Subject: Fuses for our potential transformer drawers

Hello,

We build medium-voltage switchboards. Each has a drawer of potential transformers, and we need a current-limiting fuse for their primary side. If a transformer fails, the fuse must take it off the bus before the drawer is damaged. We expect to use 30,000 a year.

The circuit is 7.2 kV at 60 Hz, with a fault current of up to 50 kA rms symmetrical. The fuse must carry 1 A continuously and meet the 1E class of ANSI C37.46, so it melts in 300 s at 2.0 to 2.4 A. The voltage surge it makes while clearing must stay below 36 kV. The drawer is closed, so we allow at most 3 W of loss at 1 A, and no gas, flame or debris may come out when the fuse works. We need no striker or indicator.

It has to fit our existing silver-plated spring clips. They grip two round contact ends, 20.6 mm across (20.4 to 20.8 is accepted) and 15.9 mm long, with their middles 126.3 mm apart. The clips bear on each contact from 3 mm off the end stop to its inner edge, so it must be smooth there. Overall length between the end stops is 142.2 mm, plus or minus 0.8.

The boards stand indoors at up to 40 °C, and the air gets damp when they are switched off. Fitters change fuses on a dead, earthed circuit, without tools. They grip the fuse in the middle and pull it sideways out of both clips, with up to 250 N.

We can pay about 18 dollars each, delivered. Please tell us what you would still have to prove by test.

Regards,
Switchgear purchasing

## Design

**What 50 kA asks of a 1 A fuse**

A fuse that waits for a current zero would let through a first crest of √2 × 50 = 71 kA. An expulsion fuse does that, and it also vents gas, which the closed drawer forbids. So I choose a fine silver wire buried in dry quartz sand inside a sealed insulating tube. The wire bursts early, and the sand cools the arc and holds the vapour.

The clips fix the outside: 142.2 mm overall, with a 20.6 by 15.9 mm contact at each end. That leaves 110.4 mm of bare insulator, or 15 mm per kilovolt, which suits indoor air.

Mechanically, the worst cases are the 250 N pull at the middle and the pressure of the arc. I assume 10 bar for the arc, to be confirmed by test.

**One path, two thicknesses of wire**

I want about 50 mm of path per kilovolt, so that a small overload arc has room to burn back and go out. A straight wire between the end fittings would be 118 mm long, only 16 mm per kilovolt. Wound as a helix of 8 mm pitch, the path becomes 360 mm.

The simplest helix is 0.05 mm wire throughout. At 50 kA the current rises at 26.7 A/µs, and this wire melts at about 0.31 A²s, so it bursts after 11 µs at 290 A. I estimate arc voltage as 0.4 to 0.5 × length in mm × √(A/mm²). For 360 mm that gives 55 to 69 kV, far over the 36 kV allowed. Its cold resistance of 2.9 ohm would also pass 3 W once warm.

So I step the wire. The middle 168 mm is 0.05 mm, and on each side there are 96 mm of 0.1 mm lead. The same estimate gives 26 to 32 kV. A lead has four times the section and takes 16 times the melting integral, so it bursts later if at all. The cold resistance is 1.37 + 0.39 = 1.76 ohm.

Two elements in parallel would clear small overloads better. However, 0.05 mm is the finest silver wire we stock, and two of them would make a 2E fuse. I stay with one.

Silver melts at 961 °C, which would be very hot for a long overload. A bought ball of pure tin, 0.76 mm across, is therefore melted onto the element's middle. At 232 °C it melts and dissolves the silver. I estimate melting in 300 s at 2.18 A. The ball's size trims this by about 0.035 A for each 0.1 mm.

**Holding the wire in sand**

On a round core the wire would lie against ceramic all the way. I use a six-ribbed star, 8 mm across and 130 mm long, so the wire spans from rib to rib with sand around it. A groove 0.4 mm deep keeps the pitch and sinks the wire below the rib tips.

The core is steatite, extruded through a star die and grooved while green, then fired and cut to length. Firing can stray by 1%, which is 1.3 mm here, more than the short end fittings can absorb.

The barrel is also steatite, 18.1 mm outside with a 12 mm bore. A glass-epoxy tube would carry the pull. But I estimate that a long overload brings the barrel's middle to about 155 °C, where ordinary laminate softens. In steatite the pull gives 250 × 126.3 / 4 = 7,900 N·mm over 470 mm³, or 17 MPa, against a bending strength of about 120. If one clip lets go first, the ground seat in the other sees up to 250 × 63 = 15,800 N·mm over 445 mm³, or 35 MPa. The arc's pressure adds less than 3 MPa of hoop stress. The barrel is extruded and fired, and only its ends are ground, where the fits are.

**Two cups at each end**

A single cup at each end would have to be joined to the wire blind, and would need a filling hole in the contact. I use two cups.

The inner cap is 0.5 mm copper, bonded with epoxy over the barrel's ground seat. It has a 6.5 mm hole, through which I can reach the connection and pour the sand. The ferrule is 0.8 mm copper, pressed over the cap with 0.06 mm interference. It closes the hole, conducts, and gives the clip a plain cylinder.

Turning ferrules from bar would cut about four fifths of the copper into swarf, 60,000 times a year. At 18 dollars a fuse, both cups are deep drawn. Drawing asks for even walls and rounded corners. The ferrule is silver plated to suit the clips, and the inner cap stays bare for welding and glue.

A fitting of 0.3 mm copper strip is cemented on each end of the core. Three prongs lie in its flutes, and the lead is spot welded to two of them. Three tabs pass through the cap's hole, fold into a recess 1.2 mm deep and are laser welded there. The fitting is blanked and then formed on a multi-slide.

A mica disc, cut on a steel-rule die, lies over the tabs and shields the ferrule's floor if an arc burns right back. It sits 0.1 mm below the recess's rim, so pressing the ferrule home loads neither disc nor tabs. The force lands on a flat ring of 75 mm² backed by the barrel's end: an estimated 2 kN makes 27 MPa.

**Closing it up**

1. Cement the fittings to the core. Wind and weld the leads and element, and melt on the tin.
2. Put the first inner cap over its tabs, fold and weld them.
3. Spread epoxy on the seat and slide the core into the barrel until the cap stops on its end.
4. Bond on the second cap, with a pin in the fitting's pilot hole to guide the tabs. Fold and weld them.
5. Lay in the first disc and press on its ferrule.
6. Stand the fuse on that end, pour in 12.4 ml of bought, sieved sand, and vibrate.
7. Lay in the second disc and press on the last ferrule. Check the resistance.

**Against the brief**

- **Clips:** met. The ferrules are 20.6 mm across and 15.9 mm long, with middles 126.3 mm apart, and are smooth cylinders from 2 mm off the end stop. I estimate that the tightest fit swells one to 20.73 mm, inside the 20.8 limit.
- **Length:** met at 142.2 mm, set by parts seated on each other: 139.6 + 2 × (0.5 + 0.8). This relies on grinding the barrel to length, as a 1% stray in firing would be 1.4 mm, against the 0.8 allowed.
- **Loss at 1 A:** met by calculation, 1.76 W cold and about 2.1 W warm.
- **Hand pull without tools:** to be tested. The barrel bears it by calculation, with 35 MPa at worst, but the glued and pressed joints at the ends have to be proved, above all with one clip letting go first.
- **1 A continuously and the 1E melting band:** to be tested. How well sand grains touch so fine a wire is uncertain, and could move the estimated 2.18 A outside the band.
- **50 kA at 7.2 kV:** to be tested.
- **Small overloads at 7.2 kV:** to be tested before release, from the lowest current that melts the element, because an arc that doesn't go out could burst the fuse in the drawer. If one lasts, the groove needs a finer pitch to make room for longer leads, at the cost of more loss and a higher second peak. How long they must be has to be worked out from that test, and about 115 mm each is the most that keeps the second peak's estimate, 35 kV, below the 36 allowed. That change isn't in the model yet, which still has the 8 mm pitch and 96 mm leads.
- **Surge below 36 kV:** to be tested; 26 to 32 kV estimated. If the leads burst later, the same sum gives them up to 29 kV. The test must show that the two peaks don't add.
- **Nothing escapes:** to be tested. Ten bar over the 19 mm bore pushes a ferrule with 284 N. I estimate that the loosest fit holds 950 N cold and 740 N at 75 °C.
- **Damp and 40 °C:** to be tested. Epoxy seals cap to barrel, and the press fit seals ferrule to cap.
- **Price:** not costed. Drawn cups, die-cut discs, a single wire path and grinding only at the fits serve it.

Three weak spots come from my own choices and stay open. One path clears small overloads less well than two. A melting integral of 0.31 A²s is low, and I would prefer 0.4 or more, so each transformer's inrush must be checked against it before release. I still need those figures from you. If one is too high, the element must be thicker, and its melting current and surge worked out again. The ferrules hold by friction alone, because a crimp would break the cylinder that the clips grip.

design.py (build123d, millimetres) builds the pieces and their assembly, and ends with product, the parts list, where each made piece names the folder of its shop programs. Its other words: joins: how the copies of a body hold; flexible: thin and springy; order: each copy with the way it comes from, and how far; stands: false if it is held, hung or bolted down; mounted: what a wall, door or bench holds; set: formed after fitting; in_place: wound, tied or threaded where it sits; yearly: how many are made in a year; spec: the ratings, loads, sizes and flows of such a product; tools: tool points with their payload; fills: oil, gas, sand, potting or vacuum in a vessel, not drawn.

FILE: design.py
"""Current-limiting fuse for potential transformers: 7.2 kV, 1E, 50 kA.

Current runs from a ferrule through the inner cap, the core fitting and a thick silver lead into the fine silver
element, and out by the same pieces. A fault melts the element, and the quartz sand round it puts the arc out.
"""
from math import pi, radians, sqrt, tan

from build123d import *


LENGTH, BARREL_D = 142.2, 18.1
FERRULE_D, FERRULE_L, FERRULE_T, FERRULE_R = 20.6, 15.9, 0.8, 2
GRIP = 0.06  # interference of a ferrule on its inner cap, 0.03 to 0.11 with plating and tolerances
BOND = 0.1  # glue line between inner cap and barrel
CAP_L, CAP_T, CAP_R, CAP_HOLE = 13, 0.5, 1.3, 6.5  # inner cap
RECESS_D, RECESS_H = 12.4, 1.2  # in its floor, with a wall at 45 degrees
DISC_T, DISC_SUNK = 0.5, 0.1  # end disc, and how far it lies under the recess's rim
BORE, SEAT_L, LEAD_IN = 12, 13, 0.6  # barrel: bore, ground seats and chamfers
CORE_D, CORE_L, HUB_D = 8, 130, 3.5  # star core
RIBS, RIB_T, ROOT_R = 6, 1.2, 0.3  # its ribs
GROOVE_H, GROOVE_W, GROOVE_FLANK = 0.4, 0.4, 30  # depth and floor of the groove across the ribs
PITCH, TURNS = 8, 16  # of that groove
STRIP_T, BEND_R, PILOT_D = 0.3, 0.3, 1.5  # core fitting
ARM_W, TIP_R, NOTCH_R = 1.8, 0.5, 0.3  # its six arms
PRONG_H, FOOT_X = 6.5, 4.6  # height of a prong and reach of a tab
WIRE_X, WIRE_R, TAIL = 3.4, 2, 0.8  # taut wire: axis to a span, radius over a rib, end past a flute's middle
# The wire is stepped to burst in two stages: between the welds 168 of element and 2 x 96 of lead, 1.76 ohm cold.
# At 50 kA the arc is calculated to peak at 26 to 32 kV, where 36 kV are allowed.
ELEMENT_D, LEAD_D = 0.05, 0.1  # one path, in the two finest silver wires in stock
ELEMENT_END, LEAD_START, LEAD_END = 23, 21, 47  # flutes in which they end, counted from the middle
# 1E of ANSI C37.46 melts in 300 s at 2.0 to 2.4 A. With this M-spot it is calculated at 2.18 A, and at 2.05 to 2.30
# for loose to tight sand and wire within 0.001. The type test trims it by the ball's size: 0.035 A for each 0.1.
SPOT_D = 0.76  # ball of tin
SAND_LITRES = 0.0124  # all the free room

CAP_D = FERRULE_D - 2 * FERRULE_T + GRIP
SEAT_D = CAP_D - 2 * (CAP_T + BOND)
DISC_D = RECESS_D - 2 * (DISC_SUNK + DISC_T)
BARREL_Z = FERRULE_T + CAP_T
BARREL_L = LENGTH - 2 * BARREL_Z
CORE_Z = (LENGTH - CORE_L) / 2
GROOVE_R = CORE_D / 2 - GROOVE_H
FITTING_Z = CORE_Z - STRIP_T
RIB_ANGLE = 360 / RIBS
PRONG_ANGLES = [flute * RIB_ANGLE for flute in range(1, RIBS, 2)]
TAB_ANGLES = [flute * RIB_ANGLE for flute in range(0, RIBS, 2)]
PRONG_X = WIRE_X - STRIP_T  # inner face of a prong; the lead lies flat on the outer one
TAB_X = sqrt(CAP_HOLE ** 2 - ARM_W ** 2) / 2 - BEND_R - STRIP_T  # inner face of a tab, which folds on the hole's edge
LEAD_Z = (ELEMENT_D + LEAD_D) / 2  # a lead lies beside the element in their lap


def seat():
    """Radius and height along the ground seat at the barrel's lower end: chamfer, seat, run-out."""
    r, step = SEAT_D / 2, (BARREL_D - SEAT_D) / 2
    return [(r - LEAD_IN, 0), (r, LEAD_IN), (r, SEAT_L), (r + step, SEAT_L + step)]


def make_barrel():
    """Holds the sand and the pressure of the arc; only the ends, under the ferrules, are ground."""
    end = [(BORE / 2, LEAD_IN), (BORE / 2 + LEAD_IN, 0), *seat()]
    with BuildPart() as barrel:
        with BuildSketch(Plane.XZ):
            Polygon(*end, *[(r, BARREL_L - z) for r, z in reversed(end)], align=None)
        revolve(axis=Axis.Z)
    return barrel.part


def ferrule_form(length=FERRULE_L):
    """The ferrule's outside, standing on its closed end."""
    with BuildPart() as form:
        with BuildSketch():
            Circle(FERRULE_D / 2)
        extrude(amount=length)
        fillet(form.edges().sort_by(Axis.Z)[0], FERRULE_R)
    return form.part


def make_ferrule():
    """The contact for the clip; pressed on the inner cap until their floors meet. The fit conducts, and seals the two."""
    with BuildPart() as ferrule:
        add(ferrule_form())
        offset(amount=-FERRULE_T, openings=ferrule.faces().sort_by(Axis.Z)[-1])
    return ferrule.part


def cap_form(length=CAP_L):
    """The inner cap's outside, standing on its closed end."""
    with BuildPart() as form:
        with BuildSketch():
            Circle(CAP_D / 2)
        extrude(amount=length)
        with BuildSketch():
            Circle(RECESS_D / 2)
        extrude(amount=RECESS_H, taper=45, mode=Mode.SUBTRACT)
        floor, rim, corner = form.edges().filter_by(GeomType.CIRCLE).sort_by(Axis.Z)[:3].sort_by(SortBy.RADIUS)
        fillet(corner, CAP_R)
        fillet(rim, 2 * CAP_T)
        fillet(floor, CAP_T)
    return form.part


def make_inner_cap():
    """Its flat ring lies on the barrel's end and stops the ferrule; the recess takes the tabs and the end disc."""
    with BuildPart() as cap:
        add(cap_form())
        offset(amount=-CAP_T, openings=cap.faces().sort_by(Axis.Z)[-1])
        Hole(CAP_HOLE / 2)
    return cap.part


def make_end_disc():
    """Shields the ferrule's floor from the arc; the recess's wall centres it, and it shuts the sand in."""
    with BuildPart() as disc:
        with BuildSketch():
            Circle(DISC_D / 2)
        extrude(amount=DISC_T)
    return disc.part


def make_core():
    """A star, so that sand lies round the wire; a helical groove keeps the pitch and sinks the wire under the tips."""
    with BuildPart() as groove:
        with BuildSketch(Plane.XZ):
            with Locations((GROOVE_R, 0)):
                Trapezoid(GROOVE_W + 4 * GROOVE_H * tan(radians(GROOVE_FLANK)), 2 * GROOVE_H, 90 - GROOVE_FLANK,
                          rotation=90, align=(Align.CENTER, Align.MAX))
        sweep(path=Helix(PITCH, PITCH, GROOVE_R, mode=Mode.PRIVATE), is_frenet=True)
    with BuildPart() as core:
        with BuildSketch() as star:
            Circle(HUB_D / 2)
            with PolarLocations(0, RIBS // 2, RIB_ANGLE / 2, 180):
                SlotOverall(CORE_D, RIB_T)
            fillet(star.vertices().sort_by_distance((0, 0, 0))[:2 * RIBS], ROOT_R)
        extrude(amount=CORE_L)
        with Locations([(0, 0, CORE_L / 2 + (turn - TURNS / 2) * PITCH) for turn in range(TURNS)]):
            add(groove.part, mode=Mode.SUBTRACT)
    return core.part


def arm(*corners):
    """A bent arm of the core fitting, from the corners of its middle line."""
    with BuildPart() as strip:
        with BuildLine(Plane.XZ) as path:
            FilletPolyline(corners, radius=BEND_R + STRIP_T / 2)
        with BuildSketch(Plane.YZ.shift_origin(path.line @ 0)):
            Rectangle(ARM_W, STRIP_T)
        sweep()
        tip = strip.faces().sort_by_distance(path.line @ 1)[0]
        fillet(tip.edges().sort_by(SortBy.LENGTH)[:2], TIP_R)
    return strip.part


def make_core_fitting(folded=True):
    """Cemented on the core's end; three prongs lie in the flutes and key it there, and the lead is welded on two of them.

    Three tabs centre the core in the inner cap's hole; they go in straight and are then folded out into the recess.
    """
    mid = STRIP_T / 2
    prong_x, leg_x, foot_z = PRONG_X + mid, TAB_X + mid, FERRULE_T + RECESS_H - mid - FITTING_Z
    foot_l = FOOT_X - leg_x - (2 - pi / 2) * (BEND_R + mid)
    foot = [(leg_x, foot_z), (FOOT_X, foot_z)] if folded else [(leg_x, foot_z - foot_l)]
    prong = arm((0, mid), (prong_x, mid), (prong_x, PRONG_H))
    tab = arm((0, mid), (leg_x, mid), *foot)
    with BuildPart() as fitting:
        for angle in PRONG_ANGLES:
            add(prong, rotation=(0, 0, angle))
        for angle in TAB_ANGLES:
            add(tab, rotation=(0, 0, angle))
        fillet(fitting.edges().filter_by(Axis.Z).sort_by_distance((0, 0, 0))[:RIBS], NOTCH_R)
        Hole(PILOT_D / 2)
    return fitting.part


def course(d, first, last):
    """The ends and corners of a wire that runs taut from rib to rib, from one flute to another."""
    r = WIRE_X + d / 2
    span = 2 * r * tan(radians(RIB_ANGLE / 2))
    places = [(first, -TAIL), *[(flute, span / 2) for flute in range(first, last)], (last, TAIL)]
    return [Vector(r, y, (flute + y / span) * PITCH / RIBS).rotate(Axis.Z, flute * RIB_ANGLE) for flute, y in places]


def wire(d, first, last):
    corners = course(d, first, last)
    with BuildPart() as winding:
        with BuildLine():
            FilletPolyline(corners, radius=WIRE_R)
        with BuildSketch(Plane(corners[0], z_dir=corners[1] - corners[0])):
            Circle(d / 2)
        sweep()
    return winding.part


def make_element():
    """The fine middle length, which bursts first and limits the current."""
    return wire(ELEMENT_D, -ELEMENT_END, ELEMENT_END)


def make_lead():
    """A thick end length: it runs cool, and melts only after the element's arc has passed its peak."""
    return wire(LEAD_D, -LEAD_END, -LEAD_START)


def make_m_spot():
    """Tin on the element's middle: on an overload it melts at 232 C and dissolves the silver there."""
    start, end = course(ELEMENT_D, 0, 0)
    with BuildPart() as spot:
        Sphere(SPOT_D / 2)
        with Locations(Plane((0, 0, 0), z_dir=end - start)):
            Hole(ELEMENT_D / 2)
    return spot.part


if __name__ == "__main__":
    ends = [Location(), Location((0, 0, LENGTH), (180, 0, 0))]
    assembly = Compound(children=[
        Pos(Z=BARREL_Z) * make_barrel(),  # Barrel-1
        *[end * make_ferrule() for end in ends],  # Ferrule
        *[end * Pos(Z=FERRULE_T) * make_inner_cap() for end in ends],  # Inner cap
        *[end * Pos(Z=FERRULE_T + DISC_SUNK) * make_end_disc() for end in ends],  # End disc
        Pos(Z=CORE_Z) * make_core(),  # Core-1
        *[end * Pos(Z=FITTING_Z) * make_core_fitting() for end in ends],  # Core fitting
        *[end * Pos(Z=LENGTH / 2 - LEAD_Z) * make_lead() for end in ends],  # Lead
        Pos(Z=LENGTH / 2) * make_element(),  # Element-1
        Pos(WIRE_X + ELEMENT_D / 2, 0, LENGTH / 2) * make_m_spot(),  # M-spot-1
    ])

product = {
    "name": "Current-limiting fuse for potential transformers, 7.2 kV 1E",
    "yearly": 30000,
    "pieces": {
        "Barrel": {"folder": "barrel", "material": "ceramic steatite", "finish": "#b4b5af ceramic"},
        "Core": {"folder": "core", "material": "ceramic steatite", "finish": "white ceramic"},
        "Ferrule": {"folder": "ferrule", "material": "copper ETP", "finish": "silver"},
        "Inner cap": {"folder": "inner_cap", "material": "copper ETP", "finish": "copper"},
        "End disc": {"folder": "end_disc", "material": "mica sheet", "finish": "mica"},
        "Core fitting": {"folder": "core_fitting", "material": "copper ETP", "finish": "copper", "set": True},
        "Lead": {"folder": "lead", "material": "fine silver", "finish": "silver", "flexible": True},
        "Element": {"folder": "element", "material": "fine silver", "finish": "silver", "flexible": True},
        "M-spot": {"bought": f"solder ball {SPOT_D}, pure tin", "material": "tin", "finish": "tin", "grams": 0.002},
    },
    "joins": [
        # Epoxy fills the whole lap and seals the sand against damp; the longest overload brings the caps to 75 C
        *[[f"Inner cap-{end}", "Barrel-1", "glue"] for end in (1, 2)],
        *[[f"Core fitting-{end}", "Core-1", "glue"] for end in (1, 2)],
        # The barrel holds the bonded cap back, so the grip eases when hot; pressed with contact grease at about 2 kN
        *[[f"Inner cap-{end}", f"Ferrule-{end}", "press"] for end in (1, 2)],
        # Laser spot welds, one a tab, which leave the cap cold
        *[[f"Core fitting-{end}", f"Inner cap-{end}", "weld"] for end in (1, 2)],
        # Fine resistance spot welds, one on each prong and in each flute of a lap; no joint melts before the M-spot
        *[[f"Lead-{end}", f"Core fitting-{end}", "weld"] for end in (1, 2)],
        *[["Element-1", f"Lead-{end}", "weld"] for end in (1, 2)],
        ["M-spot-1", "Element-1", "solder"],
    ],
    "order": [
        {"group": "wound core", "steps": [
            {"put": ["Core-1"]},
            {"put": ["Core fitting-1"], "from": [0, 0, -1], "travel": 10},
            {"put": ["Core fitting-2"], "from": [0, 0, 1], "travel": 10},
            {"put": ["Lead-1"], "in_place": "wound"},
            {"put": ["Element-1"], "in_place": "wound"},
            {"put": ["Lead-2"], "in_place": "wound"},
            {"put": ["M-spot-1"], "from": [1, 0, 0], "travel": 5},  # the ball is melted on in one short pulse
            {"put": ["Inner cap-1"], "from": [0, 0, -1], "travel": 20},  # then three tabs are folded out and welded
        ]},
        {"put": ["Barrel-1"]},
        # The rib tips lead the core through the open bore, and its cap stops it on the barrel's end
        {"put": ["@wound core"], "from": [0, 0, -1], "travel": 150},
        # A pin in the fitting's pilot hole leads the straight tabs through the cap; they are folded out and welded
        {"put": ["Inner cap-2"], "from": [0, 0, 1], "travel": 20},
        {"put": ["End disc-1"], "from": [0, 0, -1], "travel": 10},  # with this end turned up
        {"put": ["Ferrule-1"], "from": [0, 0, -1], "travel": 20},
        {"put": ["End disc-2"], "from": [0, 0, 1], "travel": 10},  # after the sand is poured and vibrated
        {"put": ["Ferrule-2"], "from": [0, 0, 1], "travel": 20},
    ],
    "fills": [{"in": "Barrel-1", "of": "quartz sand", "litres": SAND_LITRES}],
    "stands": False,  # in service two clips hold it by the ferrules
    "mounted": ["Ferrule-1", "Ferrule-2"],
    "spec": {
        "size": [FERRULE_D, FERRULE_D, LENGTH], "grams": 109,
        "volts": 7200, "amps": 1, "hz": 60, "ka": 50, "watts_lost": 2.1,
        # A hand's full pull out of the clips, and the pressure of the arc
        "loads": [{"on": "Barrel-1", "newtons": 250, "way": [0, -1, 0], "at": [0, BARREL_D / 2, LENGTH / 2]},
                  {"in": "Barrel-1", "bar": 10}],
        "mates": [[f"Ferrule-{end}", f"fuse {FERRULE_D}x{LENGTH}"] for end in (1, 2)],
        "swap": {"pull": [0, -1, 0], "grip": "Barrel-1", "live": False, "tools": False},
    },
}
